# Test terminal block for current transformer metering

**Who and why**
- For switchboard builders and meter fitters who test or change electricity meters with the supply on. An open current transformer (CT) secondary builds up a lethal voltage.

**What it must do**
- 22 ways, ready built on a rail: three CTs of two wires each; phase voltages on four, two and two ways; neutral on four; four spare current ways. Each phase or neutral group is fed as one.
- One hand movement per CT shorts it before the meter is parted, and reverses that order on return.
- Voltage and spare ways cannot be opened by accident. Every way can be sealed.
- 4 mm shrouded test plugs fit on both sides of every way, colour coded.
- A single way can be replaced with a screwdriver.

**Electrical**
- Rated 500 V, 6 kV impulse, 5.5 mm of air across an open way.
- 30 A continuous with 45 K rise at most; 720 A for one second.

**Wiring and handling**
- Copper wire 0.5 to 10 mm², 5.5 x 0.8 mm screwdriver, no retightening. 10 mm² wire holds against 90 N.
- At most 40 N to move one CT's control; its stops take 50 N from a finger.

**Fit**
- Rail IEC 60715 TH35-7.5: 35 mm over 1 mm lips, 7.5 mm deep, trough 27 mm outside. M6 screws on a 25 mm grid.
- Row with end fixings: 225 mm along the rail, 110 mm across it, 80 mm from the panel in every position.
- 1.1 kg with rail.

**Environment**
- Indoor cabinets, pollution degree 3, IP20, flame class V-0. Terminals to IEC 60947-7-1.

**Volume and cost**
- 20,000 blocks a year at a factory cost of 60 euros.

**Who makes it**
- A connection-technology firm with moulding, press, toolmaking and assembly shops. Suppliers offer turning, milling, die casting, springs, cold forming, roll forming, extrusion, plating, printing and die cutting.

## Design

## What an open CT demands

The order "short first, then part" cannot be left to the fitter, so one movement must do both. The current paths must carry 30 A, and 720 A for one second, which is 120 A/mm² in a 6 mm² wire.

A finger pushes the handle about 56 mm above its pivot, and the stops act at 34 mm. The 50 N therefore becomes 50 × 56 / 34 = 82 N on a stop. A wire passes 90 N into the housing and its foot.

20,000 blocks are 440,000 ways a year, so the repeated unit is one way.

## One way, one slice

| Choice | Taken | Alternative | Why it loses |
|---|---|---|---|
| Body | 22 slices on the rail | one moulded body | a single way cannot be replaced |
| Shorting | the disconnect blade also reaches the short | separate shorting slide in line | another 17 mm of travel: 99.6 + 17 = 117 mm, over 110; the order is left to the user |
| Pitch | 8 mm | 10 mm | 22 × 10 + 9 for plates + 12 for stops = 241 mm, over 225 |
| Wire clamp | spring | screw | needs retightening |
| Bar thickness | 2 mm | 3 mm | about 150 mm of strip a way makes 0.4 kg of copper; half as much again breaks 1.1 kg |
| | | 1.5 mm | necks of 3.2 × 1.5 = 4.8 mm², less than a 6 mm² wire |

Each slice is open on one side, and the 0.8 mm back wall of the next slice closes it. At 8 mm pitch the wire entry can be 6.8 mm wide between 0.6 mm walls. Six 1.5 mm plates close the groups, so that jumpers cannot bridge unlike voltages.

## A blade that touches the short before it leaves the meter

Two copper bars end in tongues 3.2 mm wide. A blade with two cheeks, 2.8 mm apart, pinches them with 0.4 mm of interference. It turns about a post low in the housing and always stays on the transformer tongue.

The fingers span 11.3 mm. To leave the meter tongue with 6 mm of air they must travel 17.3 mm. At 29 mm radius a 35° swing gives 29 × 0.611 = 17.7 mm.

The front fingers reach the shorting tongue at about 15° of swing, and the rear ones leave the meter tongue at about 20°. For those 5°, or 2.5 mm, both are connected. The return stroke meets them in reverse.

A shorting jumper joins the two ways of each CT. A clear cover couples their two levers, so one pull moves both. Voltage housings have no slot for that jumper. With the cover off, one lever moved alone opens the CT, so before release the cover's hooks must be made to yield only to a screwdriver. A fingernail bends the cover's rear wall off the levers' heels with about 2,300 × 15.7 × 1.1³ × 0.8 / (4 × 13³) = 4.4 N. Still to be worked out are a stiffer wall, a place for the screwdriver's blade and the strain in the polycarbonate, with samples tried by hand.

The blade is beryllium copper because it is both spring and conductor. Its narrowest section is 2 × 0.7 × 5.3 = 7.4 mm², or 4.1 A/mm² at 30 A. The bars carry 30 / 13.6 = 2.2 A/mm², and 30 / 6.4 = 4.7 in their necks; a 6 mm² wire carries 5.

## Gripping 0.5 to 10 mm²

Each bar ends in a trough. Two nested leaves of 0.4 mm spring strip stand on its inner wall and press the wire on its outer lip. The kinked edge of the outer leaf bites harder when the wire is pulled.

One leaf of equal stiffness would be nearly 0.4 × ∛2 = 0.50 mm thick. At the same opening its stress would be about 20% higher. The pair is already estimated at up to 1,230 MPa on 10 mm² wire, against 1,350 for the strip, so a single leaf fails.

## Keeping levers where they belong

The ends of the track stop each lever, and a nub on a sprung arm holds it at both. Sixteen yellow lock-outs fill the tracks of the voltage and spare ways until they are pulled out. Cross holes in every lever take a seal wire.

Commoning jumpers have split prongs 3.9 mm wide that spring into 3.6 mm holes in the bars. Each bar also carries a socket with a 4.05 mm bore in a coloured sleeve.

Each commoning jumper has two combs of 1 mm strip. In 0.8 mm strip a pair of prongs would have 2 × 0.8 × 3.1 = 4.96 mm² and could reach about 235 °C at 720 A, while the PA6 head melts at 220 °C. In 1 mm strip it has 6.2 mm². The rise goes with the square of the current density, so from 20 °C it falls from 215 K to 215 × (4.96 / 6.2)² = 138 K and ends near 160 °C.

## Pieces, and where the cost aim decides

| Pieces (number) | Material | Process | What it asks |
|---|---|---|---|
| Housings (10 + 12), end stops (2), plates (6) | PA6 V0 | injection moulding along the rail axis; two slides for housing openings | thin walls, ribs, draft |
| Levers (22) | PA6-GF30 V0 | injection moulding | slide for groove and tag bed |
| Sleeves (44), tags (22), lock-outs (16) | PA6 V0 | injection moulding | small barbs, draft |
| Covers (3) | PC V0, clear | injection moulding | one slide |
| Jumper heads (3 + 2 + 2) | PA6 V0 | moulded over their combs | combs held in the tool |
| Bars (44), shorting combs (3) | copper ETP | stamped, tinned | 1.6 mm inside radii |
| Blades (22), commoning combs (8) | beryllium copper | stamped, tinned | one thickness each |
| Clamp and backing springs (88), claws (2) | stainless spring steel 301 | stamped | wide radii on the springs |
| Socket tubes (44) | brass C260 | cold extruded, ironed, nickel plated, riveted | plain cup shape |
| Rail (1) | steel DC01 | punched, roll formed, zinc plated | one section |
| Marking strip (1) | PC V0 film | die cut | flat film |

The 60 euros settle two things. Beryllium copper goes only where a conductor must spring; the bars stay plain copper. The tubes are cold formed, because boring them from solid would turn 225 of 367 mm³ into chips, 880,000 times a year.

The rail slots are 6.2 × 15 mm at 25 mm, for the M6 grid. There are no catalogue components; strip, wire and moulding compound are bought.

## Building from the open side

1. Rivet tubes to bars and slip on the sleeves.
2. Lay the bars and blade in the housing, then squeeze in the clamp springs and backing springs.
3. Push the lever down onto the blade and clip in its tag.
4. Press a claw into each end stop. Fit one stop to the rail, hook on each slice and swing it down, plates included; fit the other stop.
5. Press in the jumpers, then fit covers, lock-outs and the marking strip.

## Check against the brief

| Target | Verdict |
|---|---|
| 22 ways, grouped feeds | Met: two four-way and two two-way jumpers |
| Short before parting | Missed as long as fingers can unclip the cover; with the cover on, about 5° overlap |
| No accidental opening, sealable | Met: 16 lock-outs, seal holes in all levers |
| 4 mm plugs both sides | Met for one plug at a time: 44 sockets in five colours, with 4.05 mm bores and 8.1 mm of room for a shroud; at 8 mm pitch, plugs side by side must be checked against the sizes of those in use |
| Replace one way | Met: jumper, cover and strip come off, then a screwdriver draws the catch; only with all voltages off and all CTs dead or shorted at their own terminals, as the next slice's metal then lies bare |
| 5.5 mm open gap | Met: 6.3 mm blade to meter tongue; least 6.1 mm, shorting tongue to meter tongue |
| 500 V, 6 kV, IP20, IEC 60947-7-1 | To be tested; creepage for pollution degree 3 isn't shown, and must first be worked out for the compounds' tracking index |
| 30 A, 45 K | To be tested |
| 720 A for one second | To be tested; commoning jumpers estimated at 160 °C |
| 0.5 to 10 mm², 90 N pull | To be tested; estimated hold 100 N; the 5.5 mm screwdriver has a way 5.7 mm wide |
| 40 N to move a CT | To be tested; estimated 26 N |
| 50 N on stops | To be tested |
| 225 × 110 × 80 mm | Met: 197 × 99.6 mm on a 220 mm rail; the cover passes 7.5 + 4.5 + 60.7 = 72.7 mm in mid-swing |
| Rail and screws | Met; the screw at the way 1 end is reached with that end stop taken off |
| 1.1 kg | Met by calculation: 970 g |
| V-0 | Met by the marking strip, polycarbonate film rated V-0 at 0.3 mm, as plain PET would miss it; open for the mouldings until their grades are shown to be V-0 at 0.6 mm, the thinnest walls |
| 60 euros | Not costed, which has to be done before release; served by the two choices above, and by the same bars, springs and blade in all 22 ways |

These weak spots stay open:
- The clamp springs have little stress margin, about 1,300 MPa under the screwdriver, and the wire's hold relies on the edge biting. Both need samples, and the stress a sum with the tolerances of strip and trough; if that passes 1,350 MPa, the legs must become longer.
- The lever's bed for the blade is estimated at 90 MPa under the 50 N finger, against a limit of 96. That is too close for an estimate: a deeper bed and a longer tang must be worked out.
- The closed blade passes the meter bar's shoulder with 0.15 mm to spare, against which the tolerances of bar, blade and pivot have yet to be added up.
- The entry squeezes the collar of a 6 mm² ferrule 0.1 mm oval, to be tried with real ferrules.

The commoning jumpers serve voltage circuits, which must be fused upstream. The model still lacks two changes: cover hooks that yield only to a screwdriver, and a deeper lever bed with a longer blade tang.

design.py (build123d, millimetres) builds the pieces and their assembly, and ends with product, the parts list, where each made piece names the folder of its shop programs. Its other words: bodies: what moves as one, the first standing still; joins: how the copies of a body hold; joints: a tree, each at 0 in the pose drawn; stops: copies that meet at the end of a range; followers: pushed along until they touch; order: each copy with the way it comes from, and how far; show: about six seconds of the product at work; stands: false if it is held, hung or bolted down; mounted: what a wall, door or bench holds; limbs: a latch, tab or flap that bends as part of its piece; yearly: how many are made in a year; spec: the ratings, loads, sizes and flows of such a product; tools: tool points with their payload. Part 1 of 2:

FILE: design.py
"""22-pole current transformer test terminal block on a top-hat rail."""
from math import radians, tan

from build123d import *


DRAFT = 0.6
FRONT, REAR = -1, 1  # transformer side, meter side
SIDES = (FRONT, REAR)
UP = (Align.CENTER, Align.CENTER, Align.MIN)

# Rail: IEC 60715 TH35-7.5
RAIL_W, RAIL_H, RAIL_T, RAIL_R, TROUGH_W = 35, 7.5, 1, 1, 27
RAIL_X, RAIL_L = -14, 220
SLOT_L, SLOT_W, SLOT_PITCH, SLOTS = 15, 6.2, 25, 9
# Feet for that rail: half the recess, slot for the lip, tips of hook and catch
RECESS, LIP_SLOT, HOOK_Y, CATCH_Y = 17.7, 1.2, 15.9, 16.3

# The row
POLES, PITCH, PLATE_T = 22, 8, 1.5
PLATE_AFTER = (6, 10, 12, 14, 18, 22)
ALL_POLES = range(1, POLES + 1)
VOLTAGE_POLES = range(7, 19)
CURRENT_POLES = [n for n in ALL_POLES if n not in VOLTAGE_POLES]
LOCKED_POLES = range(7, POLES + 1)
PAIRS = (1, 3, 5)  # first pole of each transformer
COMMONED = {4: (7, 15), 2: (11, 13)}  # ways: first poles
SLEEVE_POLES = {"Yellow": (1, 2, 7, 8, 9, 10), "Green": (3, 4, 11, 12), "Violet": (5, 6, 13, 14),
                "Blue": (15, 16, 17, 18), "Orange": (19, 20, 21, 22)}

# A slice: x = 0 is the middle of its metal, z = 0 the top of the rail
BACK, BACK_WALL, END_Y = -4.2, 0.8, 49.8
OPEN, FLOOR, MIDDLE = BACK + PITCH, BACK + BACK_WALL, BACK + PITCH / 2
DROP = 1.5  # the meter side lies lower
KNEE_Y, KNEE_Z, SOCKET_TILT = 28, 15, 35
SOCKET_AT, JUMPER_AT, PEAK_AT = -5.3, -13.4, {FRONT: -19.95, REAR: -18.95}  # outward from the bar's knee
DRAW = 45  # the openings of the two ends draw square to each other
# Wire entry: height, middle, width, length, corner. It presses the soft collar of a 6 mm2 ferrule to DIN 46228-4 0.1 oval
FUNNEL = [(18, 11.55, 6.8, 7.8, 3), (13.5, 11.15, 6.8, 7, 3), (6.5, 10.55, 6.65, 5.8, 2.85)]  # walls of 0.6
# Way for a 5.5 x 0.8 screwdriver: the blade bears on the throat and on the fulcrum
TOOL_W, TOOL_THROAT, TOOL_FULCRUM, TOOL_FLOOR, ENTRY_WALL = 5.7, (4.9, 14.3), (6.95, 8.6), 13.4, 0.7
LEDGE, SHOULDER, FENCE, ENTRY_TOP = 6, 14.2, 21.5, 17.3  # heights along the socket
SHROUD_D = 8.1  # room for a shrouded plug to IEC 61010-031
JUMPER_SLOT, JUMPER_SEAT, JUMPER_TOP = 4, 12, 22.5
PIVOT_Y, PIVOT_Z, PIVOT_D, ARCH_R, CEILING = 4, 4.5, 3.2, 41.5, 35.3
LEAN, SWING, TRACK_W, MOUTH_W, TRACK_TOP = 15, 35, 5, 6, 48
ARCH_ENDS, SILL_FOOT, RECESS_DEPTH = (17, -29), 33.6, 0.8
STRIP_Y, STRIP_Z, STRIP_W, STRIP_T, STRIP_L, LIP_Z = -18.6, 42.6, 11, 0.3, 183, 43.7
PEGS, PEG_D, PEG_L, CRUSH = [(-46.8, 12), (46.8, 10.5), (-23.6, 3.2), (-14.5, 34.8)], 2, 3, 0.1

# Current bars and clamp springs
BAR_W, BAR_T, BAR_R, RISER, PEAK_BEND = 6.8, 2, 1.6, 8.6, 108
TONGUE_W, LEAD, LEAD_L, PRONG_HOLE = 3.2, 0.9, 1.3, (3.6, 2.2)
LOW_Z, LOW_TIP, CONTACT_R = 12.5, 9.5, 29
TONGUE_L = {FRONT: 12.9, REAR: 9}
WALL_AT, WALL_LEAN, TROUGH_Z, LIP_FACE, LIP_TOP = 0.3, 10, -7, 13.5, 3.5
SPRING_T, SPRING_W, SPRING_END_W, LOOP_R, LOOP_H, HEEL_DOWN = 0.4, 6.8, 2.4, 2.9, 8.9, 4.4
LEG_ANGLE, LEG_L, KINK, KINK_R, TIP_L = 36.5, 12.3, 25, 1.6, 1.5
OUTER, INNER = 0, 1  # the two leaves of a clamp
SPRING_FREE = {OUTER: 6, INNER: 3}  # preload: degrees by which a free leg stands further out than it sits
POST, POST_R, LEG_STOP = (3, 9.8), 1.4, (7.4, -1)

# Test sockets for 4 mm plugs
TUBE_D, TUBE_L, BORE_D, BORE_L = 4.8, 20.3, 4.05, 17.5
RIVET_D, RIVET_HEAD_D, RIVET_HEAD_H = 2.5, 3.8, 0.7
SLEEVE_D, SLEEVE_TOP_D, SLEEVE_L, SLEEVE_MOUTH, OVERHANG = 6.5, 6.1, 21, 4.3, 2
FLANGE_L, FLANGE_T = 8.1, 1.2

# Blade and lever, upright about the pivot
BLADE_T, BLADE_GAP, SHANK, FOLD, FOLD_AT = 0.7, 2.8, (-3.5, 2.9), (15.5, 21), -3.7
FINGERS, FINGER_TOP, SLIT_Y, SLIT_W, SLIT_L = (-4.5, 6.8), 30.5, -1.1, 0.7, 8
TANG, TANG_TOP, EYE, EYE_R, BARBS, PIVOT_HOLE = (1.5, 5.6), 37.5, (1.5, 2.4), 32.6, (0.35, 1), 3.5
STEM_W, STEM_FOOT, STEM_BACK, STEM_TOP, LEVER_W = 4.8, 30.7, 6.8, 41.8, 7.6
STEM_FRONT, BEAK_R, BEAK_H, LOCK_LEAN = 0.3, 33.9, 1.4, 10
NUB, NUB_H, NUB_TIP_R, NUB_SKEW, NUB_FLANK = (8.65, 36.2), 0.9, 0.3, 0.15, 0.92
DETENT_W, DETENT_T, HEEL_R = 2.1, 1.2, 45.2
LEVER_BACK, FIN_SEAT, FIN_X, FIN_T = 10.9, 54.4, -0.5, 1.1
GROOVE_AT, GROOVE_W, GROOVE_T = (-0.4, 7.6, 52.9), 5, 1.3
TAG_L, TAG_W, TAG_T, TAG_BOW, LUG_GAP = 11, 6, 0.8, 0.85, 6.2
COVER_W, COVER_T, COVER_HOOK, RIB_W = 15.7, 1.1, 0.8, 4.6
LOCK_W, LOCK_T, LATCH_Y, LATCH_Z = 7.8, 1.1, 3.8, 42.1
KEEL_W, KEEL_Z, ARM_T, ARM_ROOT, LOCK_SHIFT = 4.85, 33.7, 1.3, -4.2, 14
LOCK_BARB = [(0, -1.2), (1, 0.35), (1, 0.7), (0, 1.25)]  # leads in at 33 degrees and holds at 60
LOCK_WINDOW = [(ARM_ROOT, 38), (5.9, 39.3), (5.9, 44.6), (ARM_ROOT, 44.4)]

# Jumpers
COMB_T, PRONG_W, PRONG_SLIT, PRONG_TIP, SPINE = 1, 3.9, 0.8, -3.4, (13, 18.8)
HEAD_T, HEAD_INSET = 3.6, 0.7
PRY_W, PRY_DEPTH, PRY_H, PRY_AT = 5.7, 1, 1.6, 19.7
SHORT_Y, SHORT_T, SHORT_W, SHORT_SEAT, SHORT_TOP = -10.3, 3.4, 15.6, 39.4, 44
SHORT_Z, SHORT_TIP, SHORT_SPINE, SHORT_WELL, RIB_Z = 32, 0.8, (40.1, 43.3), 37.2, 40.8
BEAD, BEAD_L, BUTTRESS_W = [(0, 43.3), (-0.5, 42.9), (0, 42.1)], 3, 2

# End stop
STOP_W, STOP_H, STOP_WALL = 6, 28, 1.2
CLAW_T, CLAW_BITE, CLAW_PEG_D, CLAW_PEGS = 0.8, 0.45, 1.4, [(-9.7, 13.9), (9.7, 13.9)]


def end_frame(side, tilt=SOCKET_TILT):
    """At a bar's knee: y runs outward along the bar, z leans outward."""
    return Pos(0, side * KNEE_Y, KNEE_Z - DROP * (side == REAR)) * Rot(0, 0, 90 - 90 * side) * Rot(-tilt, 0, 0)


def on(frame, *points):
    """Points of a leaning frame as (y, z) of the side view."""
    return [tuple((frame * Pos(0, *p)).position)[1:] for p in points]


def way(frame):
    """A frame's z as a direction."""
    return list(Plane(frame).z_dir)


def at_end(side, *points):
    return [(side * y, z - DROP * (side == REAR)) for y, z in points]


def both_ways(*points):
    """A symmetric outline from its right half."""
    return [*points, *[(-a, b) for a, b in reversed(points)]]


PIVOT = Pos(0, PIVOT_Y, PIVOT_Z)
CLOSED, OPENED = PIVOT * Rot(-LEAN, 0, 0), PIVOT * Rot(SWING - LEAN, 0, 0)
TAG_SEAT = Pos(0, 1.9, 48.7) * Rot(36, 0, 0)
WALL = Pos(0, WALL_AT, 0) * Rot(WALL_LEAN, 0, 0)  # the trough's inner wall, on which the springs' heels lie
LOOP = WALL * Pos(0, BAR_T / 2 + LOOP_R, LOOP_H)
LEG = LOOP * Rot(LEG_ANGLE - WALL_LEAN, 0, 0)
HOOK = [(RECESS, 0), (RECESS, -LIP_SLOT), (HOOK_Y, -LIP_SLOT), (HOOK_Y, -2), (17, -3.2), (19.5, -3.2)]
CATCH = [(18.6, -4.5), (CATCH_Y, -2), (CATCH_Y, -LIP_SLOT)]
BELLY = [(33.6, -DROP), (36.6, -DROP), (38.7, -0.2)]  # under the meter-side clamp
BEAK = [(STEM_FRONT, BEAK_R), (STEM_FRONT - BEAK_H * tan(radians(LEAN + LOCK_LEAN)), BEAK_R + BEAK_H), (2, STEM_TOP)]
SILL = Pos(0, *on(OPENED, BEAK[0])[0]) * Rot(LOCK_LEAN, 0, 0)  # the track's front end, under the lever's stop
LOCKED_OPEN = PIVOT * Rot(-LOCK_SHIFT, 0, 0) * PIVOT.inverse()  # a lock-out's second seat, behind the opened lever
BUTT = CLOSED.inverse() * LOCKED_OPEN * CLOSED * OPENED.inverse() * SILL  # the lever's rear stop, where that lock-out's keel begins


def flat(*outlines):
    with BuildSketch() as sketch:
        for points in outlines:
            Polygon(*points, align=None)
    return sketch.sketch


def band(path, radius, width):
    """Side view of a strip bent along a path; radius at its middle."""
    with BuildSketch() as sketch:
        with BuildLine():
            FilletPolyline(*path, radius=radius)
        trace(line_width=width)
    return sketch.sketch


def prism(view, start, end):
    """A side view drawn along x, narrowing with draft from start to end."""
    solids = []
    for face in view.faces():
        with BuildPart() as solid:
            with BuildSketch(Plane.YZ.offset(start)):
                add(face)
            extrude(amount=end - start)
            walls = [f for f in solid.faces() if abs(f.normal_at().X) < 0.5]
            draft(walls, Plane((start, 0, 0), z_dir=(end - start, 0, 0)), DRAFT)
        solids += solid.solids()
    return Part(solids)


# ---- Housings and plates

def shoulder(side, jumper_slot):
    """One end of a slice, from its nose up past socket and jumper slot."""
    outer, inner = SOCKET_AT + SHROUD_D / 2 + 0.05, SOCKET_AT - SHROUD_D / 2 + 0.65
    near, far = JUMPER_AT + JUMPER_SLOT / 2, JUMPER_AT - JUMPER_SLOT / 2
    nose = at_end(side, (47.6, 6.7), (49.5, 8.6), (END_Y, 11), (48.8, 11.5), (48.8, 14.5), (END_Y, 15), (49.3, 19.7), (43, 24.5))
    notch = [(outer + 0.6, SHOULDER), (outer, SHOULDER - 3.2), (outer, LEDGE), (inner, LEDGE), (inner, FENCE)]
    slot = [(near, FENCE), (near, JUMPER_SEAT), (far, JUMPER_SEAT), (far, 19)] if jumper_slot else [(far, FENCE)]
    return nose + on(end_frame(side), *notch, *slot)


def slice_view(foot, crown, jumper_slot):
    with BuildSketch() as view:
        with BuildLine():
            start, end = (on(PIVOT * Rot(angle, 0, 0), (0, ARCH_R))[0] for angle in ARCH_ENDS)
            Polyline(end, *shoulder(REAR, jumper_slot)[::-1], *foot, (-36.6, 0), *shoulder(FRONT, jumper_slot), *crown, start)
            RadiusArc(start, end, ARCH_R)
        make_face()
    return view.sketch


def marker_seat(groove):
    """Dovetail for the marking strip, over a groove for clip-in markers."""
    half = [(STRIP_W / 2 - 0.45, LIP_Z), (STRIP_W / 2 + 0.1, STRIP_Z)]
    if groove:
        half += [(3.6, STRIP_Z), (3.6, 41), (1.5, 41), (1.5, 38.3), (0.7, 37.5)]
    return [(-25.3, LIP_Z), *[(STRIP_Y - y, z) for y, z in both_ways(*half)]]


def recesses():
    """In the closed face."""
    with BuildSketch() as view:
        add(flat([(9, 40.5), (12.5, 42), (12.5, 43.8), (9, 44.4)], [(2.5, 37.5), (7.5, 37.5), (7.5, 40.5), (2.5, 40.5)],
                 [(-5.9, 37.3), (0, 37.3), (0, 39.3), (-3.9, 39.3)], [(-18.8, 31), (-12.6, 31), (-11.4, 28.2), (-16.8, 28.2)]))
        for side in SIDES:
            add(flat(at_end(side, (43.8, 11), (45.2, 10.4), (45.2, 12.4)), at_end(side, (46.5, 8.3), (48.1, 9.2), (47.1, 10.3))))
            add(flat(on(end_frame(side), (-10.6, 13), (-9.5, 13), (-9.5, 17), (-10.6, 17))))
        add(flat([(-41.6, 4), (-45.6, 6.4), (-43.9, 7.1)]))
    return view.sketch


def housing_blank(shorting):
    foot = [(47.6, -4), (48.7, -4), (48.9, -2), (END_Y, -2), (END_Y, -5.3), (19.6, -5.3), *CATCH, (17.1, -LIP_SLOT),
            (18.3, -1.6), (19.6, -1.6), (20, -1.1), (20, 8), (18.9, 8), (18.9, -0.7), (RECESS, -0.7), (RECESS, 0),
            *[(-y, z) for y, z in HOOK], (-22.5, 0)]  # the catch hangs on two leaves under a fixed shoulder
    between_leaves = [(20.8, -2), (20.8, 8), (23.8, 8), (24.4, 5), *BELLY, (42.7, 5.5), (46.8, 5.5), (46.8, -4), (28, -2)]
    near, far, slit = SHORT_Y - SHORT_T / 2, SHORT_Y + SHORT_T / 2, STRIP_Y + STRIP_W / 2 + 0.1
    slot = [(near, LIP_Z), *on(Pos(0, near), *BEAD), (near, SHORT_SEAT), (far, SHORT_SEAT), (far, SHORT_TOP)] if shorting else []
    with BuildSketch() as view:
        add(slice_view(foot, marker_seat(True) + slot, True))
        add(flat(between_leaves), mode=Mode.SUBTRACT)
        if shorting:  # a slit lets the slot's wall spring over the jumper's bead
            with Locations((slit, STRIP_Z)):
                Rectangle(1, STRIP_Z - SHORT_SEAT, align=Align.MAX, mode=Mode.SUBTRACT)
    with BuildPart() as blank:
        add(prism(view.sketch, OPEN, BACK))
        if shorting:  # a buttress closes the slit at the open side, so that the blades' drag cannot tip the jumper
            buttress = [(near, SHORT_WELL), (near, LIP_Z), (slit, LIP_Z), (slit, STRIP_Z), (slit - 1.5, STRIP_Z), (slit - 1.5, SHORT_WELL)]
            add(prism(flat(buttress), OPEN, OPEN - BUTTRESS_W))
        with BuildSketch(Plane.YZ.offset(BACK)):
            add(recesses())
        extrude(amount=RECESS_DEPTH, mode=Mode.SUBTRACT)
    return blank.part


def clamp_pocket(side):
    """Room for springs, wire and screwdriver, round a post whose foot stops the legs at full opening."""
    frame, room = end_frame(side), LOOP_R + 0.15
    back, lip = on(LOOP, (0, 0))[0][0] - room, LIP_FACE - 0.1
    with BuildSketch() as pocket:
        add(flat(on(frame, (back, 0), (back, 10.8), (1.3, 12.5), (TOOL_THROAT[0], 12.5), (TOOL_THROAT[0], TOOL_FLOOR + 0.2),
                    (6.6, TOOL_FLOOR + 0.2), TOOL_FULCRUM, (8.1, 7.2), (9.3, 7.2), (10.6, 13.7), (15, 13.7), (15, 7.5), (lip, 4.8),
                    (lip, LIP_TOP), (lip + 1, LIP_TOP), (lip + 1, -5), (lip - 1, TROUGH_Z), (3, TROUGH_Z), (1.2, -5))))
        with Locations(on(frame, POST)):
            Circle(POST_R, mode=Mode.SUBTRACT)
        add(flat(on(frame, (1.7, POST[1]), (4.3, POST[1]), LEG_STOP, (LEG_STOP[0], -2), (3.1, -2))), mode=Mode.SUBTRACT)
        add(flat(on(frame, (3.4, 5), (4.5, 5), (6.3, -0.9), (4.1, -0.9))))
    return pocket.sketch


def housing_pockets(shorting):
    """All that is hollowed from the open side."""
    socket, flange, prong = SLEEVE_D / 2 + 0.08, FLANGE_L / 2 + 0.15, 1.2
    over_flange = BAR_T / 2 + TUBE_L + OVERHANG - SLEEVE_L + FLANGE_T + 0.25
    over_tang, cam_edge = TANG_TOP + 0.5, NUB[0] - NUB_FLANK + NUB_SKEW / 2
    tang_room = [*on(CLOSED, (TANG[0] - 0.4, over_tang)), (8.6, CEILING)]
    with BuildSketch() as view:
        for side in SIDES:
            frame = end_frame(side)
            path = on(frame, (LIP_FACE + BAR_T / 2, LIP_TOP + 0.2)) + bar_path(side)[1:]
            add([band(path, BAR_R + BAR_T / 2, BAR_T + 0.2), clamp_pocket(side)])
            add(flat(on(frame * Pos(0, SOCKET_AT), *both_ways((2.3, -2.2), (2.3, 0), (flange, 0), (flange, over_flange),
                                                              (socket, over_flange), (socket, LEDGE + 0.5))),
                     on(frame * Pos(0, JUMPER_AT), *both_ways((prong, -4), (prong, JUMPER_SEAT + 0.5))),
                     on(frame, (-11.4, 4.6), (-10.2, 4.6), (-10.2, 11), (-11.4, 11))))
        add(flat([(2, 1.2), (6, 1.2), (7.5, 3), (10.5, 11.5), *on(end_frame(REAR), (PEAK_AT[REAR] + 0.7, 0.3), (PEAK_AT[REAR], RISER - 2)),
                  *on(CLOSED * Pos(0, 0.07), (FINGERS[1] + 0.5, 26.5), *butt(), (NUB[0] + 1.5, NUB[1] - 0.8), (NUB[0] + 1.5, over_tang)),
                  *tang_room, (-4, CEILING), (-5.5, SILL_FOOT), (-11.6, SILL_FOOT), (-11.6, 31),
                  *on(OPENED, (-5.4, 27), (-6.5, 23), (-7.6, 22.5)), (-6.5, LOW_Z + 1), (-2.3, 11.5), (0.5, 3)]))  # blade chamber
        add(flat(  # cells between the ribs
            [(14.8, 9.1), (18.8, 15.7), (23, 12.8), (23.8, 9.1)], [(10.7, 5.3), (9.7, 5.8), (11.6, 11.2), (13.2, 17.4), (16.8, 15)],
            [(17.3, 7.5), (17.3, 1.2), (9.7, 1.2), (13.6, 7.5)], [(-12.2, 1.2), (-6.9, 9.4), (-0.3, 1.2)],
            [(-6, 10.3), (-3.1, 10.3), (-1.4, 4.5)], [(-13.4, 18), (-11.4, 18.9), (-8.5, 9.8), (-13.4, 2)],
            [(-12.7, 31.4), (-11.1, 28), (-10.9, 26.6), (-13.2, 27), (-16.1, 26.4), (-19.7, 31.4)],
            [(-23.6, 39.8), (-21.1, 39.8), (-21.1, 36.3), (-16.8, 36.3), (-16.8, 32.6), (-20, 32.6), (-23.6, 38.2)],
            [(-20.4, 9.6), (-20.4, 16), (-17.5, 19.7), (-14.6, 16.5), (-14.6, 9.6)],
            [(-20.4, 1.2), (-20.4, 8.4), (-14.6, 8.4), (-14.6, 1.2)],
            [(-21.6, 5.4), (-24.6, 5.4), (-23.7, 9), (-24.8, 13), (-21.6, 15.2)], [(-30.6, 1.2), (-25.8, 4.4), (-25.8, 1.2)]))
        if not shorting:
            add(flat([(-12.4, 34.8), (-9.7, 34.8), (-10, 42.6), (-11.7, 42.6), (-12.4, 41)]))
        with Locations((PIVOT_Y, PIVOT_Z)):
            Circle(PIVOT_D / 2, mode=Mode.SUBTRACT)
    with BuildPart() as pockets:
        add(prism(view.sketch, OPEN, FLOOR))
        with BuildSketch(Plane.YZ.offset(FLOOR)):  # the pivot's shoulder, and a pad behind the one recess that lies over a cell
            with Locations((PIVOT_Y, PIVOT_Z)):
                Circle(4.3)
            add(view.faces().sort_by_distance((-15, 29.5))[0])
            add(flat(on(CLOSED, (cam_edge, NUB[1] - 1.5), (cam_edge, over_tang)) + tang_room))  # the closed lever's nub drops behind this cam
        extrude(amount=RECESS_DEPTH, mode=Mode.SUBTRACT)
        with BuildSketch(Plane.YZ.offset(OPEN)), Locations(PEGS):
            Circle(PEG_D / 2)
        extrude(amount=FLOOR - OPEN)
    return pockets.part


def butt():
    """The lever's rear stop face, from the stem's foot up."""
    corner = on(BUTT, (0, 0))[0]
    return [*on(BUTT, (0, -2.3)), corner, (corner[0], corner[1] + 0.6)]


def latch_windows():
    """For the lock-out's barb, one at each of its seats."""
    with BuildPart() as windows:
        with Locations(Pos(), LOCKED_OPEN), Locations(((OPEN + STEM_W / 2) / 2, LATCH_Y, LATCH_Z)):
            Box(OPEN - STEM_W / 2, 2.4, 2.4)
    return windows.part


def opening(side, width, *points):
    """A slot in the middle of a slice; it widens from its first point along the draw of that side."""
    with BuildPart() as slot:
        with BuildSketch(Plane.YZ):
            Polygon(*points, align=None)
        extrude(amount=width / 2, both=True)
        draft(slot.faces().filter_by(Plane.YZ), Plane((0, *points[0]), z_dir=way(end_frame(side, DRAW))), -DRAFT)
    return slot.part


def funnel(side, wall=0):
    """The wire entry; with a wall, the outside of its collar."""
    with BuildPart() as entry:
        for height, middle, width, length, corner in FUNNEL:
            reach = (16 - height) / 4.5 if wall else 0  # the collar spreads downward, for its draft
            with BuildSketch(Plane(Pos(MIDDLE, 0, 0) * end_frame(side) * Pos(0, middle, height))):
                RectangleRounded(width + 2 * wall + reach / 4, length + 2 * (wall + reach), corner + wall)
        loft(ruled=True)
    return entry.part


def detent_notch():
    """A groove along the draw in the track's closed wall; the opened lever's nub lies against its edge."""
    with BuildPart() as notch:  # it runs out at the arch
        with BuildSketch(Plane(Pos(0, *on(OPENED, NUB)[0]) * Rot(-DRAW, 0, 0) * Pos(FLOOR + 0.05, NUB_FLANK, -1.3))):
            Rectangle(2, DETENT_W + 0.4, align=(Align.MIN, Align.MAX))
        extrude(amount=10, taper=-DRAFT)
    return notch.part


def housing_openings(side, shorting):
    """All that opens upward and is drawn toward one side."""
    frame, fence = end_frame(side), JUMPER_AT + JUMPER_SLOT / 2
    with BuildPart() as openings:
        add(opening(side, TOOL_W, *on(frame, (TOOL_THROAT[0], TOOL_FLOOR), (7, TOOL_FLOOR), (7.8, ENTRY_TOP), (0.5, ENTRY_TOP), TOOL_THROAT)))
        add(funnel(side, ENTRY_WALL), mode=Mode.SUBTRACT)
        add(funnel(side))
        with Locations(frame * Pos(0, SOCKET_AT, LEDGE)):  # scallops round a plug's shroud
            Cylinder(SHROUD_D / 2, FENCE, align=UP)
        with Locations(frame * Pos(0, SOCKET_AT + 0.3, 12.8) * Rot(-20, 0, 0)):
            Cylinder(SHROUD_D / 2, 4, align=UP)
        keyway = opening(side, 1.2, *on(frame, (fence - 0.2, FENCE - 2.5), (fence + 1, FENCE + 0.5), (fence - 0.2, FENCE + 0.5)))
        with Locations((MIDDLE, 0, 0)), GridLocations(5.2, 0, 2, 1):  # jumper's keyways
            add(keyway)
        if side == FRONT:  # recesses, on both sides of a rib, in which a screwdriver lifts a jumper
            recess = opening(side, 2.9, (-24.9, 37.5), (-24.9, 45), (-27, 45), (-27, 37.5))
            with Locations((MIDDLE, 0, 0)), GridLocations(5.3, 0, 2, 1):
                add(recess)
        else:  # the lever's track
            add(opening(side, TRACK_W, *on(SILL, (0, -3.2), (0, 0), (-1.2, 0.9), (-0.1, 11.7)),
                        *to_top(*on(CLOSED, butt()[-1])[0]), *on(CLOSED, butt()[0])))
            add(detent_notch())
        if side == REAR and shorting:  # a well for the shorting jumper's foot and ribs, and the way down for its tongue
            for width, thick, low, far in ((MOUTH_W, SHORT_T, SHORT_WELL, -6.8), (TONGUE_W + 0.3, BAR_T + 0.3, SILL_FOOT - 0.2, -5)):
                add(opening(side, width, (SHORT_Y - thick / 2, low), (SHORT_Y - thick / 2, TRACK_TOP), *to_top(far, low)))
    return openings.part


def to_top(y, z):
    """A rear wall along the draw, from above the arch down to a point."""
    return [(y + (TRACK_TOP - z) * tan(radians(DRAW + DRAFT)), TRACK_TOP), (y, z)]


def make_housing(shorting):
    with BuildPart() as housing:
        add(housing_blank(shorting))
        add([housing_pockets(shorting), latch_windows()], mode=Mode.SUBTRACT)
        for side in SIDES:
            add(housing_openings(side, shorting), mode=Mode.SUBTRACT)
    return housing.part


def make_current_housing():
    return make_housing(shorting=True)


def make_voltage_housing():
    return make_housing(shorting=False)


def make_separator_plate():
    with BuildPart() as plate:
        with BuildSketch(Plane.YZ):
            add(slice_view([*BELLY[::-1], (31.2, 0.2), (-22.5, 0.2)], marker_seat(False), False))
        extrude(amount=PLATE_T)
        with BuildSketch(Plane.YZ), Locations(PEGS):  # their corners crush in the round holes
            RegularPolygon(PEG_D / 2 + CRUSH, 6)
        extrude(amount=-PEG_L)
        chamfer(plate.edges().group_by(Axis.X)[0], 0.3)
    return plate.part


# ---- Current path

def bar_path(side):
    """Middle line of a bar, from the clamp to the tip of its tongue."""
    lip, corner = LIP_FACE + BAR_T / 2, WALL_AT - TROUGH_Z * tan(radians(WALL_LEAN))
    path = on(end_frame(side), (lip, LIP_TOP), (lip, TROUGH_Z), (corner, TROUGH_Z), (WALL_AT, 0), (PEAK_AT[side], 0))
    if side == REAR:
        return path + on(end_frame(side), (PEAK_AT[side], RISER)) + on(CLOSED, (FINGERS[0], CONTACT_R))
    y, z = path[-1]
    return path + [(y + (z - LOW_Z) / tan(radians(PEAK_BEND - SOCKET_TILT)), LOW_Z), (LOW_TIP, LOW_Z)]


def tongue_root(side):
    """The plane at which a bar narrows to its tongue."""
    if side == FRONT:
        return Plane((0, LOW_TIP - TONGUE_L[FRONT], LOW_Z), x_dir=(1, 0, 0), z_dir=(0, 1, 0))
    return Plane(end_frame(REAR) * Pos(0, PEAK_AT[REAR], RISER - 3.85))


def lead_in(part, tip):
    """Tapers the tongue that ends at a point."""
    end = part.faces().sort_by_distance(tip)[0]
    return part.chamfer(LEAD, LEAD_L, end.edges().sort_by(SortBy.LENGTH)[:2], end)


def make_bar(side):
    """It ends in a trough of its full width: the springs stand on the inner wall and press the wire on the outer one, the lip."""
    path = bar_path(side)
    with BuildPart() as bar:
        with BuildSketch(Plane.YZ):
            add(band(path, BAR_R + BAR_T / 2, BAR_T))
        extrude(amount=BAR_W / 2, both=True)
        with BuildSketch(tongue_root(side)):
            Rectangle(BAR_W, 24)
            Rectangle(TONGUE_W, 24, mode=Mode.SUBTRACT)
        extrude(amount=TONGUE_L[side], mode=Mode.SUBTRACT)
        if side == REAR:  # the tongue doubles back over its root
            with Locations(CLOSED * Pos(0, 0, CONTACT_R)), GridLocations(BAR_W + TONGUE_W, 0, 2, 1):
                Box(BAR_W, 10, 2 * BAR_T, mode=Mode.SUBTRACT)
        with BuildSketch(Plane(end_frame(side))):
            with Locations((0, SOCKET_AT)):
                Circle(RIVET_D / 2)
            with Locations((0, JUMPER_AT)):
                Rectangle(*PRONG_HOLE)
        extrude(amount=BAR_T, both=True, mode=Mode.SUBTRACT)
    return lead_in(bar.part, (0, *path[-1]))


def make_transformer_bar():
    return make_bar(FRONT)


def make_meter_bar():
    return make_bar(REAR)


def leaf_sizes(leaf):
    """Middle radius of a leaf's loop, and the length and end width of its straight leg."""
    return LOOP_R - (leaf + 0.5) * SPRING_T, *((LEG_L, SPRING_W) if leaf == OUTER else (LEG_L - 0.4, SPRING_END_W))


def make_leaf(leaf):
    """As fitted, wound up by SPRING_FREE. The outer leaf's tip is kinked to bite the wire; the inner one lies in it and backs it."""
    radius, length, end_w = leaf_sizes(leaf)
    heel, root = on(LOOP, (-radius, -LOOP_H - HEEL_DOWN), (-radius, 0))
    leg = on(LEG, (radius, 0), (radius, -length))
    with BuildPart() as spring:
        with BuildSketch(Plane.YZ):
            with BuildLine():
                TangentArc(root, leg[0], tangent=Line(heel, root) % 1)
                if leaf == OUTER:
                    FilletPolyline(*leg, *on(LEG * Pos(0, radius, -length) * Rot(KINK, 0, 0), (0, -TIP_L)), radius=KINK_R + SPRING_T / 2)
                else:
                    Line(*leg)
            trace(line_width=SPRING_T)
        extrude(amount=SPRING_W / 2, both=True)
        for start, run, width in ((LOOP * Pos(0, -radius), LOOP_H + HEEL_DOWN, SPRING_END_W), (LEG * Pos(0, radius), length, end_w)):
            if width < SPRING_W:  # tapers spread the bending
                with BuildSketch(Plane(start * Rot(90, 0, 0))):
                    Polygon((SPRING_W / 2, 0), (width / 2, -run), (width / 2, -run - 1), (SPRING_W, -run - 1), align=None)
                    mirror(about=Plane.YZ)
                extrude(amount=SPRING_T, both=True, mode=Mode.SUBTRACT)
    return spring.part


def make_clamp_spring():
    return make_leaf(OUTER)


def make_backing_spring():
    return make_leaf(INNER)


def make_socket_tube():
    with BuildPart() as tube:
        Cylinder(TUBE_D / 2, TUBE_L, align=UP)
        with Locations((0, 0, TUBE_L)):
            Hole(BORE_D / 2, BORE_L)
        with Locations((0, 0, -BAR_T)):
            Cylinder(RIVET_D / 2, BAR_T, align=UP)
        with Locations((0, 0, -BAR_T - RIVET_HEAD_H)):
            Cylinder(RIVET_HEAD_D / 2, RIVET_HEAD_H, align=UP)
    return tube.part


def make_socket_sleeve():
    """z = 0 is the shoulder that sits on the tube's rim; the flange lies under the housing's ledge."""
    bore, foot = TUBE_D / 2 + 0.05, OVERHANG - SLEEVE_L
    with BuildPart() as sleeve:
        with Locations((0, 0, foot + FLANGE_T)):
            Cone(SLEEVE_D / 2, SLEEVE_TOP_D / 2, SLEEVE_L - FLANGE_T, align=UP)
        fillet(sleeve.edges().sort_by(Axis.Z)[-1], 0.3)
        with Locations((0, 0, foot)):
            Box(SLEEVE_D + 0.2, FLANGE_L, FLANGE_T, align=UP)
            Cone(bore + 0.17, bore, -foot, align=UP, mode=Mode.SUBTRACT)
        Hole(SLEEVE_MOUTH / 2)
    return sleeve.part


def blade_cheek(pivoted):
    """Only the cheek at the closed wall reaches down to the pivot, which keeps live metal away from the rail's screws."""
    front, rear = SHANK
    with BuildSketch() as cheek:
        Polygon((rear, 6), (rear, 20), (rear - 0.4, 22), (rear - 0.4, 24), (4.2, 27.5), (FINGERS[1], 28.3), (FINGERS[1], FINGER_TOP),
                (TANG[1], FINGER_TOP), (TANG[1], TANG_TOP), (TANG[0], TANG_TOP), (TANG[0], FINGER_TOP),
                (FINGERS[0], FINGER_TOP), (FINGERS[0], 26.5), (front, 23), (front, FOLD[1]), (FOLD_AT, FOLD[1]),
                (FOLD_AT, FOLD[0]), (front, FOLD[0]), (front, 10), (-rear, 6), align=None)
        chamfer(cheek.vertices().group_by(Axis.Y)[-1], 0.3)
        if pivoted:
            Rectangle(2 * rear, 6, align=(Align.CENTER, Align.MIN))
            Circle(rear)
            Circle(PIVOT_HOLE / 2, mode=Mode.SUBTRACT)
        with Locations((sum(TANG) / 2, EYE_R)):
            Rectangle(*EYE, mode=Mode.SUBTRACT)
        with Locations((SLIT_Y, FINGER_TOP)):
            SlotOverall(2 * SLIT_L, SLIT_W, rotation=90, mode=Mode.SUBTRACT)
    return cheek.sketch


def make_disconnect_blade():
    """Two cheeks of spring-temper strip on one fold pinch the wider tongues.
    Each ends in two fingers: the front one is on the shorting tongue before the rear one leaves the meter's."""
    with BuildPart() as blade:
        for x, pivoted in ((BLADE_GAP / 2, False), (-BLADE_GAP / 2 - BLADE_T, True)):
            with BuildSketch(Plane.YZ.offset(x)):
                add(blade_cheek(pivoted))
        extrude(amount=BLADE_T)
        with BuildSketch(Plane((0, FOLD_AT, FOLD[0]))):
            Circle(BLADE_GAP / 2 + BLADE_T)
            Circle(BLADE_GAP / 2, mode=Mode.SUBTRACT)
            split(bisect_by=Plane.XZ)
        extrude(amount=FOLD[1] - FOLD[0])
    return blade.part


# ---- Levers and what clips to them

def lever_groove(height=4):
    """The groove along the lever's crest, for a nail or the cover's rib."""
    with BuildPart() as groove:
        with Locations(GROOVE_AT):
            Box(GROOVE_W, GROOVE_T, height, align=UP)
    return groove.part


def make_lever():
    end, lip = TAG_L / 2 + 0.15, TAG_L / 2 - 0.5
    high, low = TAG_BOW, TAG_BOW - TAG_T - 0.25  # the lips lie on the tag's ends
    toe = (STEM_FRONT - (BEAK_R - STEM_FOOT) * tan(radians(SWING - LEAN - LOCK_LEAN)), STEM_FOOT)  # lies on the sill when open
    nose = on(TAG_SEAT, (-6.6, -0.6), (-6.6, 1.7), (-lip, 1.7), (-lip, high), (-end, high), (-end, low))
    crest = on(TAG_SEAT, (end, low), (end, high), (lip, high), (lip, 2.2))
    with BuildSketch() as head:
        with BuildLine():
            Polyline((LEVER_BACK, 53), (LEVER_BACK, HEEL_R), (STEM_BACK, HEEL_R), (STEM_BACK, STEM_TOP), BEAK[2], (-0.3, 42.6), *nose)
            ThreePointArc(nose[-1], *on(TAG_SEAT, (0, -TAG_T)), crest[0])
            Polyline(*crest)
            ThreePointArc(crest[-1], (8, 55.9), (LEVER_BACK, 53))
        make_face()
    with BuildPart() as lever:
        add(prism(head.sketch, 0, LEVER_W / 2))
        with BuildSketch(Plane.YZ):
            Polygon(toe, *butt(), (STEM_BACK, 34.8), (STEM_BACK - 0.1, 42.5), (BEAK[2][0] + 0.2, 42.5), *BEAK[::-1], align=None)
        extrude(amount=STEM_W / 2)
        with BuildSketch(Plane.YZ.offset(STEM_W / 2)), Locations((3.9, 39.9)):
            Rectangle(2.6, 2.4)
        extrude(amount=-1, mode=Mode.SUBTRACT)
        with BuildSketch(Plane.YZ.offset(BLADE_GAP / 2)), Locations((sum(TANG) / 2, TANG_TOP + 0.2)):  # bed of the blade's tang
            Rectangle(TANG[1] - TANG[0] + 0.2, 8, align=(Align.CENTER, Align.MAX))
        extrude(amount=1, mode=Mode.SUBTRACT)
        with BuildSketch(Plane.YZ):  # holes for a seal wire and a coupling rod
            with Locations((8.2, 47.6)):
                Circle(1.5)
            with Locations((2.6, 43.9)):
                Circle(0.9)
        extrude(amount=LEVER_W / 2, mode=Mode.SUBTRACT)
        with BuildSketch(Plane.YZ.offset(LEVER_W / 2)):
            add(flat([(1.4, 45.9), (5.7, 49.2), (5.7, 45.4)]))
            with Locations((8.4, 51)):
                SlotOverall(2.8, 2)
        extrude(amount=-2.9, mode=Mode.SUBTRACT)
        mirror(about=Plane.YZ)
        for side, barb in zip(SIDES, BARBS):  # barbs; the tang beside the detent's cam has less room to spread
            with BuildSketch(Plane.XZ.offset(-sum(TANG) / 2)), Locations((side * BLADE_GAP / 2, EYE_R)):
                Polygon((0, -1), (side * barb, 0.4), (side * barb, EYE[1] / 2 - 0.1), (0, EYE[1] / 2 - 0.1), align=None)
            extrude(amount=EYE[0] / 2 - 0.15, both=True)
        with BuildSketch(Plane.YZ.offset(-STEM_W / 2)), Locations(NUB):  # detent arm
            Circle(DETENT_W / 2)
            Rectangle(DETENT_W, HEEL_R + 0.2 - NUB[1], align=(Align.CENTER, Align.MIN))
        extrude(amount=DETENT_T)
        for out, skew, radius in ((0, 0, DETENT_W / 2 - 0.02), (NUB_H, NUB_SKEW, NUB_TIP_R)):
            with BuildSketch(Plane.YZ.offset(-STEM_W / 2 - out)), Locations((NUB[0] + skew, NUB[1])):
                Circle(radius)
        loft()
        with Locations(TAG_SEAT * Pos(0, 0, -TAG_T - 0.1)), GridLocations(LUG_GAP + 0.6, 4.4, 2, 2):  # lugs beside the tag
            Box(0.6, 1.4, TAG_T + 0.2, align=UP)
        with Locations((LEVER_W / 2, 8, FIN_SEAT)):  # notch for the cover's fin
            Box(2, 8, 2, align=UP, mode=Mode.SUBTRACT)
        add(lever_groove(), mode=Mode.SUBTRACT)
    return lever.part


def make_lever_tag():
    end = TAG_L / 2
    with BuildPart() as tag:
        with BuildSketch(Plane.YZ):
            with BuildLine():
                top = ThreePointArc((-end, TAG_BOW), (0, 0), (end, TAG_BOW))
                under = ThreePointArc((-end, TAG_BOW - TAG_T), (0, -TAG_T), (end, TAG_BOW - TAG_T))
                Line(top @ 0, under @ 0)
                Line(top @ 1, under @ 1)
            make_face()
        extrude(amount=TAG_W / 2, both=True)
    return tag.part


def make_coupling_cover():
    """Hooks over the noses and under the heels of two levers; a rib in each crest takes the finger's force."""
    inner, outer = LEVER_BACK + 0.05, LEVER_BACK + 0.05 + COVER_T
    barb, heel = LEVER_BACK - COVER_HOOK, HEEL_R - 0.05
    hook = on(TAG_SEAT, (-6.65, 1.75), (-6.65, 0.6), (-6.65 - COVER_T, 0.6), (-6.65 - COVER_T, 2.75))
    with BuildSketch() as view:
        Polygon(*hook, (9, 60), (outer, 59), (outer, 42.6), (inner, 42.6), (barb, heel - 0.6), (barb, heel), (inner, heel),
                (inner, 58.2), (9.2, 58.75), align=None)
        fillet([view.vertices().sort_by_distance(p)[0] for p in (hook[-1], (9, 60), (outer, 59))], 0.8)
    with BuildPart() as cover:
        for side in SIDES:
            add(prism(view.sketch, FIN_X, side * COVER_W / 2))
        with BuildSketch(Plane.YZ.offset(FIN_X)):
            Polygon((3.9, FIN_SEAT), (11.5, FIN_SEAT), (11.5, 58.5), (9.1, 59.3), align=None)
        extrude(amount=FIN_T / 2, both=True)
        for side in SIDES:
            with BuildSketch(Plane.YZ.offset(GROOVE_AT[0] + side * PITCH / 2)), Locations(GROOVE_AT[1:]):
                half = GROOVE_T / 2 - 0.05
                Polygon((-half + 0.2, 0.1), (half - 0.2, 0.1), (half, 0.5), (half, 5.6), (-half, 4.4), (-half, 0.5), align=None)
            extrude(amount=RIB_W / 2, both=True)
    return cover.part


def make_lock_out():
    """Its keel fills the track from the sill to the lever's beak. Both lie along its way out, so a forced lever cannot wedge it up."""
    with BuildSketch() as lid:
        with Locations((PIVOT_Y, PIVOT_Z)):
            Circle(ARCH_R + LOCK_T)
            Circle(ARCH_R, mode=Mode.SUBTRACT)
        Polygon((-7.5, 40), (7.6, 40), (7.6, 50), (-7.5, 50), align=None, mode=Mode.INTERSECT)
    with BuildPart() as lock:
        for side in SIDES:
            add(prism(lid.sketch, 0, MIDDLE + side * LOCK_W / 2))
        fillet([edge for edge in lock.edges().filter_by(Axis.Z) if abs(edge.center().X) > KEEL_W / 2], 0.6)
        with BuildSketch(Plane.YZ):
            Polygon((-7.9, 44.5), (-6.5, 40.5), *on(SILL, (0.1, 0), (0.1, -2.4)), (-6.4, KEEL_Z), (-4, KEEL_Z), (3, 35.7),
                    (12.2, 35.9), *on(CLOSED * Pos(0, -0.1), *BEAK[:2]), (7.3, 39.5), (7.3, 46.4), (0, 46.4), align=None)
            add(flat(LOCK_WINDOW), mode=Mode.SUBTRACT)
        extrude(amount=KEEL_W / 2, both=True)
        with Locations(((KEEL_W - ARM_T) / 2, (ARM_ROOT + LATCH_Y) / 2, LATCH_Z - 0.1)):  # snap arm
            Box(ARM_T, LATCH_Y - ARM_ROOT + 1.8, 3)
        with BuildSketch(Plane.XZ.offset(-LATCH_Y)), Locations((KEEL_W / 2, LATCH_Z)):
            Polygon(*LOCK_BARB, align=None)
        extrude(amount=0.9, both=True)
        with BuildSketch(Plane.YZ) as grip, Locations((PIVOT_Y, 50.3)):
            Rectangle(7, 8.2)
            fillet(grip.vertices().group_by(Axis.Y)[-1], 1.3)
        extrude(amount=1.2, both=True)
        with BuildSketch(Plane.YZ.offset(0.9), Plane.YZ.offset(-1.2)), Locations((PIVOT_Y, 50.4)):
            RectangleRounded(5, 6, 0.5)
        extrude(amount=0.3, mode=Mode.SUBTRACT)
    return lock.part


# ---- Jumpers

def comb_view(ways):
    """Split prongs, wider than the bars' holes, on one spine."""
    half, (under, top) = PRONG_W / 2, SPINE
    with BuildSketch() as view:
        with Locations((0, (top + under) / 2)):
            RectangleRounded((ways - 1) * PITCH + PRONG_W, top - under, 0.5)
        with GridLocations(PITCH, 0, ways, 1):
            Polygon(*both_ways((half - 0.55, PRONG_TIP), (half, PRONG_TIP + 2.5), (half, under + 1)), align=None)
            SlotOverall(2 * JUMPER_SEAT - 0.6, PRONG_SLIT, rotation=90, mode=Mode.SUBTRACT)
    return view.sketch


def make_comb(ways, layers=1):
    with BuildPart() as comb:
        with BuildSketch(Plane.XZ):
            add(comb_view(ways))
        extrude(amount=layers * COMB_T / 2, both=True)
    return comb.part


def make_jumper_head(ways):
    """Holds two combs face to face."""
    with BuildPart() as head:
        with Locations((0, 0, JUMPER_SEAT)):
            Box(ways * PITCH - 2 * HEAD_INSET, HEAD_T, JUMPER_TOP - JUMPER_SEAT, align=UP)
        fillet(head.edges().group_by(Axis.Z)[-1], 0.3)
        with Locations((0, 0, PRY_AT)), GridLocations(PITCH, HEAD_T, ways - 1, 2):  # notches for a screwdriver, at the housings' recesses
            Box(PRY_W, 2 * PRY_DEPTH, PRY_H, align=UP, mode=Mode.SUBTRACT)
        add(make_comb(ways, layers=2), mode=Mode.SUBTRACT)
    return head.part


def make_four_way_comb():
    return make_comb(4)


def make_two_way_comb():
    return make_comb(2)


def make_four_way_head():
    return make_jumper_head(4)


def make_two_way_head():
    return make_jumper_head(2)


SHORT_PATH = [(SHORT_Y, SHORT_SPINE[1]), (SHORT_Y, SHORT_Z), (SHORT_TIP, SHORT_Z)]


def make_shorting_comb():
    with BuildPart() as comb:
        with BuildSketch(Plane.YZ):
            add(band(SHORT_PATH, BAR_R + BAR_T / 2, BAR_T))
        extrude(amount=(PITCH + TONGUE_W) / 2, both=True)
        with Locations((0, 0, SHORT_SPINE[0] - 10)):
            Box(PITCH - TONGUE_W, 30, 10, align=UP, mode=Mode.SUBTRACT)
        for side in SIDES:
            add(lead_in(comb.part, (side * PITCH / 2, *SHORT_PATH[-1])), mode=Mode.REPLACE)
    return comb.part


def make_shorting_head():
    near, far = SHORT_Y - SHORT_T / 2 + 0.05, SHORT_Y + SHORT_T / 2 - 0.05
    with BuildPart() as head:
        with BuildSketch(Plane.YZ.offset(MIDDLE)):
            Polygon((near, SHORT_TOP), (near, SHORT_SEAT), (far, SHORT_SEAT), (far, SHORT_TOP), align=None)
        extrude(amount=SHORT_W / 2, both=True)
        for x in (0, PITCH):  # a bead under the free end of each sprung wall
            with BuildSketch(Plane.YZ.offset(MIDDLE - SHORT_W / 2 + x)), Locations((near, 0)):
                Polygon(*BEAD, align=None)
        extrude(amount=BEAD_L)
        with Locations((0, SHORT_Y, SHORT_WELL + 0.1)), GridLocations(PITCH, 0, 2, 1):  # feet lengthen the creepage to the next jumper
            Box(MOUTH_W - 0.2, far - near, SHORT_SEAT - SHORT_WELL, align=UP)
        with Locations((0, far + 0.8, RIB_Z)), GridLocations(PITCH, 0, 2, 1), GridLocations(STEM_W + 0.7, 0, 2, 1):
            Box(0.6, 2, 2.9, align=UP)  # ribs that guide it into the tracks
        chamfer(head.edges().filter_by(Axis.Z).group_by(Axis.Y)[-1], 0.2)
        add(make_shorting_comb(), mode=Mode.SUBTRACT)
    return head.part


# ---- Rail, end stops, marking strip

RAIL_PATH = both_ways((RAIL_W / 2, RAIL_H - RAIL_T / 2), ((TROUGH_W - RAIL_T) / 2, RAIL_H - RAIL_T / 2),
                      ((TROUGH_W - RAIL_T) / 2, RAIL_T / 2))[::-1]


def make_rail():
    with BuildPart() as rail:
        with BuildSketch(Plane.YZ):
            add(band(RAIL_PATH, RAIL_R + RAIL_T / 2, RAIL_T))
        extrude(amount=RAIL_L)
        with BuildSketch(), Locations((RAIL_L / 2, 0)), GridLocations(SLOT_PITCH, 0, SLOTS, 1):
            SlotOverall(SLOT_L, SLOT_W)
        extrude(amount=RAIL_T, mode=Mode.SUBTRACT)
    return rail.part


def claw_view():
    """Two sprung legs whose points bite the inside of the rail's trough."""
    point = TROUGH_W / 2 - RAIL_T + CLAW_BITE
    with BuildSketch() as view:
        Polygon(*both_ways((8.4, 12.3), (10.6, -5.3), (12.1, -5.3), (point, -2.8), (point, -2.5), (11.9, -2.1), (11.9, 16)), align=None)
        fillet(view.vertices().filter_by_position(Axis.Y, 10, 17), 2)
        with Locations(CLAW_PEGS):
            Circle(CLAW_PEG_D / 2, mode=Mode.SUBTRACT)
    return view.sketch


def make_stop_claw():
    with BuildPart() as claw:
        with BuildSketch(Plane.YZ):
            add(claw_view())
        extrude(amount=-CLAW_T)
    return claw.part


def stop_blank():
    """Both legs spring and have a toe for a screwdriver, since the claw lets the stop go on and off only straight."""
    outline = both_ways((24, -4.5), (25, -3.5), (25, 0.5), (20.6, 0.5), (17.5, 17), (16.5, 17.5), (14, 26.5), (13.7, STOP_H))
    legs = both_ways(*CATCH, (RECESS, -LIP_SLOT), (RECESS, 0), (19.2, 0), (16.8, 12), (15.6, 12), (16.4, 0))
    with BuildSketch() as view:
        Polygon(*outline, *legs[::-1], align=None)
    return prism(view.sketch, 0, -STOP_W)


def make_end_stop():
    """x = 0 is the open face, which lies on the row."""
    cells = [[(7.6, 26.6), (12.5, 26.6), (14.9, 17.4), (7.6, 17.4)], [(0.6, 1.3), (14.4, 1.3), (14.4, 12.2), (0.6, 12.2)],
             [(11.2, 13.4), (16, 13.4), (15.6, 16.2), (11.2, 16.2)], [(0.6, 13.4), (8.6, 13.4), (8.6, 16.2), (0.6, 16.2)]]
    cells += [[(21.2, -2.6), (23.8, -2.6), (23.8, 1), (20.7, 1)]]  # the toe's cup
    well = both_ways((6.4, 17.4), (6.4, 25), (4.4, 25.4), (4.4, 26.4), (5, 26.8), (5, STOP_H + 1))
    with BuildPart() as stop:
        add(stop_blank())
        pockets = flat(well, *[[(side * y, z) for y, z in cell] for cell in cells for side in SIDES])
        add(prism(pockets, 0, STOP_WALL - STOP_W), mode=Mode.SUBTRACT)
        with BuildSketch(Plane.YZ):  # bed of the claw
            Polygon(*both_ways((12.3, -1), (12.3, 16.1)), align=None)
            with Locations(CLAW_PEGS):
                RegularPolygon(CLAW_PEG_D / 2 + CRUSH, 6, mode=Mode.SUBTRACT)
        extrude(amount=-CLAW_T, mode=Mode.SUBTRACT)
        with BuildSketch(Plane.YZ.offset(-STOP_W)):  # windows in the outer face
            with Locations((0, 21)), GridLocations(9.4, 0, 2, 1):
                Rectangle(3, 6.6)
            with Locations((0, 21.5)), GridLocations(23, 0, 2, 1):
                Circle(1)
        extrude(amount=STOP_WALL, mode=Mode.SUBTRACT)
    return stop.part


def make_marking_strip():
    with BuildPart() as strip:
        Box(STRIP_L, STRIP_W, STRIP_T, align=UP)
    return strip.part


# ---- Places

def pole(n, ways=1):
    """The place of pole n, or the middle of several poles from n on."""
    x = (n - 1) * PITCH + PLATE_T * sum(k < n for k in PLATE_AFTER) - BACK
    return Pos(x + (ways - 1) * PITCH / 2, 0, RAIL_H)


def socket(n, side):
    return pole(n) * end_frame(side) * Pos(0, SOCKET_AT, BAR_T / 2)


def sleeves(colour):
    return [socket(n, side) * Pos(0, 0, TUBE_L) for n in SLEEVE_POLES[colour] for side in SIDES]


def jumpers(ways):
    return [pole(n, ways) * end_frame(FRONT) * Pos(0, JUMPER_AT) for n in COMMONED[ways]]


def combs(ways):
    return [place * Pos(0, side * COMB_T / 2) for place in jumpers(ways) for side in SIDES]

ROW_L = POLES * PITCH + len(PLATE_AFTER) * PLATE_T
STOPS = [Pos(0, 0, RAIL_H), Pos(ROW_L, 0, RAIL_H) * Rot(0, 0, 180)]

if __name__ == "__main__":
    current_housing, voltage_housing, plate = make_current_housing(), make_voltage_housing(), make_separator_plate()
    transformer_bar, meter_bar, spring, backing = make_transformer_bar(), make_meter_bar(), make_clamp_spring(), make_backing_spring()
    tube, sleeve, blade = make_socket_tube(), make_socket_sleeve(), make_disconnect_blade()
    lever, tag, cover, lock_out = make_lever(), make_lever_tag(), make_coupling_cover(), make_lock_out()
    comb_4, head_4, comb_2, head_2 = make_four_way_comb(), make_four_way_head(), make_two_way_comb(), make_two_way_head()
    shorting_comb, shorting_head, stop, claw = make_shorting_comb(), make_shorting_head(), make_end_stop(), make_stop_claw()
    assembly = Compound(children=[
        Pos(RAIL_X, 0, 0) * make_rail(),  # Rail-1
        *[place * stop for place in STOPS],  # End stop
        *[place * claw for place in STOPS],  # Stop claw
        *[pole(n) * current_housing for n in CURRENT_POLES],  # Current housing
        *[pole(n) * voltage_housing for n in VOLTAGE_POLES],  # Voltage housing
        *[pole(n) * Pos(OPEN, 0, 0) * plate for n in PLATE_AFTER],  # Separator plate
        *[pole(n) * transformer_bar for n in ALL_POLES],  # Transformer bar
        *[pole(n) * meter_bar for n in ALL_POLES],  # Meter bar
        *[pole(n) * end_frame(side) * spring for n in ALL_POLES for side in SIDES],  # Clamp spring
        *[pole(n) * end_frame(side) * backing for n in ALL_POLES for side in SIDES],  # Backing spring
        *[socket(n, side) * tube for n in ALL_POLES for side in SIDES],  # Socket tube
        *[place * sleeve for place in sleeves("Yellow")],  # Yellow sleeve
        *[place * sleeve for place in sleeves("Green")],  # Green sleeve
        *[place * sleeve for place in sleeves("Violet")],  # Violet sleeve
        *[place * sleeve for place in sleeves("Blue")],  # Blue sleeve
        *[place * sleeve for place in sleeves("Orange")],  # Orange sleeve
        *[pole(n) * CLOSED * blade for n in ALL_POLES],  # Disconnect blade
        *[pole(n) * CLOSED * lever for n in CURRENT_POLES],  # Orange lever
        *[pole(n) * CLOSED * lever for n in VOLTAGE_POLES],  # Grey lever
        *[pole(n) * CLOSED * TAG_SEAT * tag for n in ALL_POLES],  # Lever tag
        *[pole(n, 2) * CLOSED * cover for n in PAIRS],  # Coupling cover
        *[pole(n) * lock_out for n in LOCKED_POLES],  # Lockout
        *[pole(n, 2) * shorting_comb for n in PAIRS],  # Shorting comb
        *[pole(n, 2) * shorting_head for n in PAIRS],  # Shorting head
        *[place * comb_4 for place in combs(4)],  # Four way comb
        *[place * head_4 for place in jumpers(4)],  # Four way head
        *[place * comb_2 for place in combs(2)],  # Two way comb
        *[place * head_2 for place in jumpers(2)],  # Two way head
        Pos((ROW_L - PLATE_T) / 2, STRIP_Y, RAIL_H + STRIP_Z) * make_marking_strip(),  # Marking strip-1
    ])


def made(folder, material, finish, **more):
    return {"folder": folder, "material": material, "finish": finish, **more}


def housing_of(n):
    return f"Voltage housing-{VOLTAGE_POLES.index(n) + 1}" if n in VOLTAGE_POLES else f"Current housing-{CURRENT_POLES.index(n) + 1}"


def lever_of(n):
    return housing_of(n).replace("Voltage housing", "Grey lever").replace("Current housing", "Orange lever")


def link_of(n):
    return [lever_of(n), f"Disconnect blade-{n}", f"Lever tag-{n}"]


def put(copy, direction, travel):
    return {"put": [copy], "from": direction, "travel": travel}


def group(name, first, *steps):
    return {"group": name, "steps": [{"put": [first]}, *steps]}


def hinge(body, n, **more):
    """A lever's swing: the ends of the track stop it, and its detent holds it at each."""
    joints.append({"name": f"swing {n}", "type": "hinge", "on": "frame", "moves": body, "at": list((pole(n) * PIVOT).position),
                   "axis": X, "range": [0, SWING], "holds_by": [lever_of(n), housing_of(n)], **more})
    stops.extend({"joint": f"swing {n}", "at": end, "between": [lever_of(n), housing_of(n)]} for end in (0, SWING))


X, Y, Z = [1, 0, 0], [0, 1, 0], [0, 0, 1]
LOCK_WAY, LOCK_LIFT, ARM_GIVE, DETENT_GIVE = way(SILL), 30, 7, 4.8
PA, PA_GF = "PA6 V0", "PA6-GF30 V0"
COPPER, SPRING_COPPER = "copper ETP", "beryllium copper"  # half hard, and mill-hardened CuNi2Be
SPRING_STEEL = "stainless spring steel 301"  # EN 10151 1.4310 +C1500
GREY, ORANGE = "#a4a7aa plastic", "#f8762c plastic"
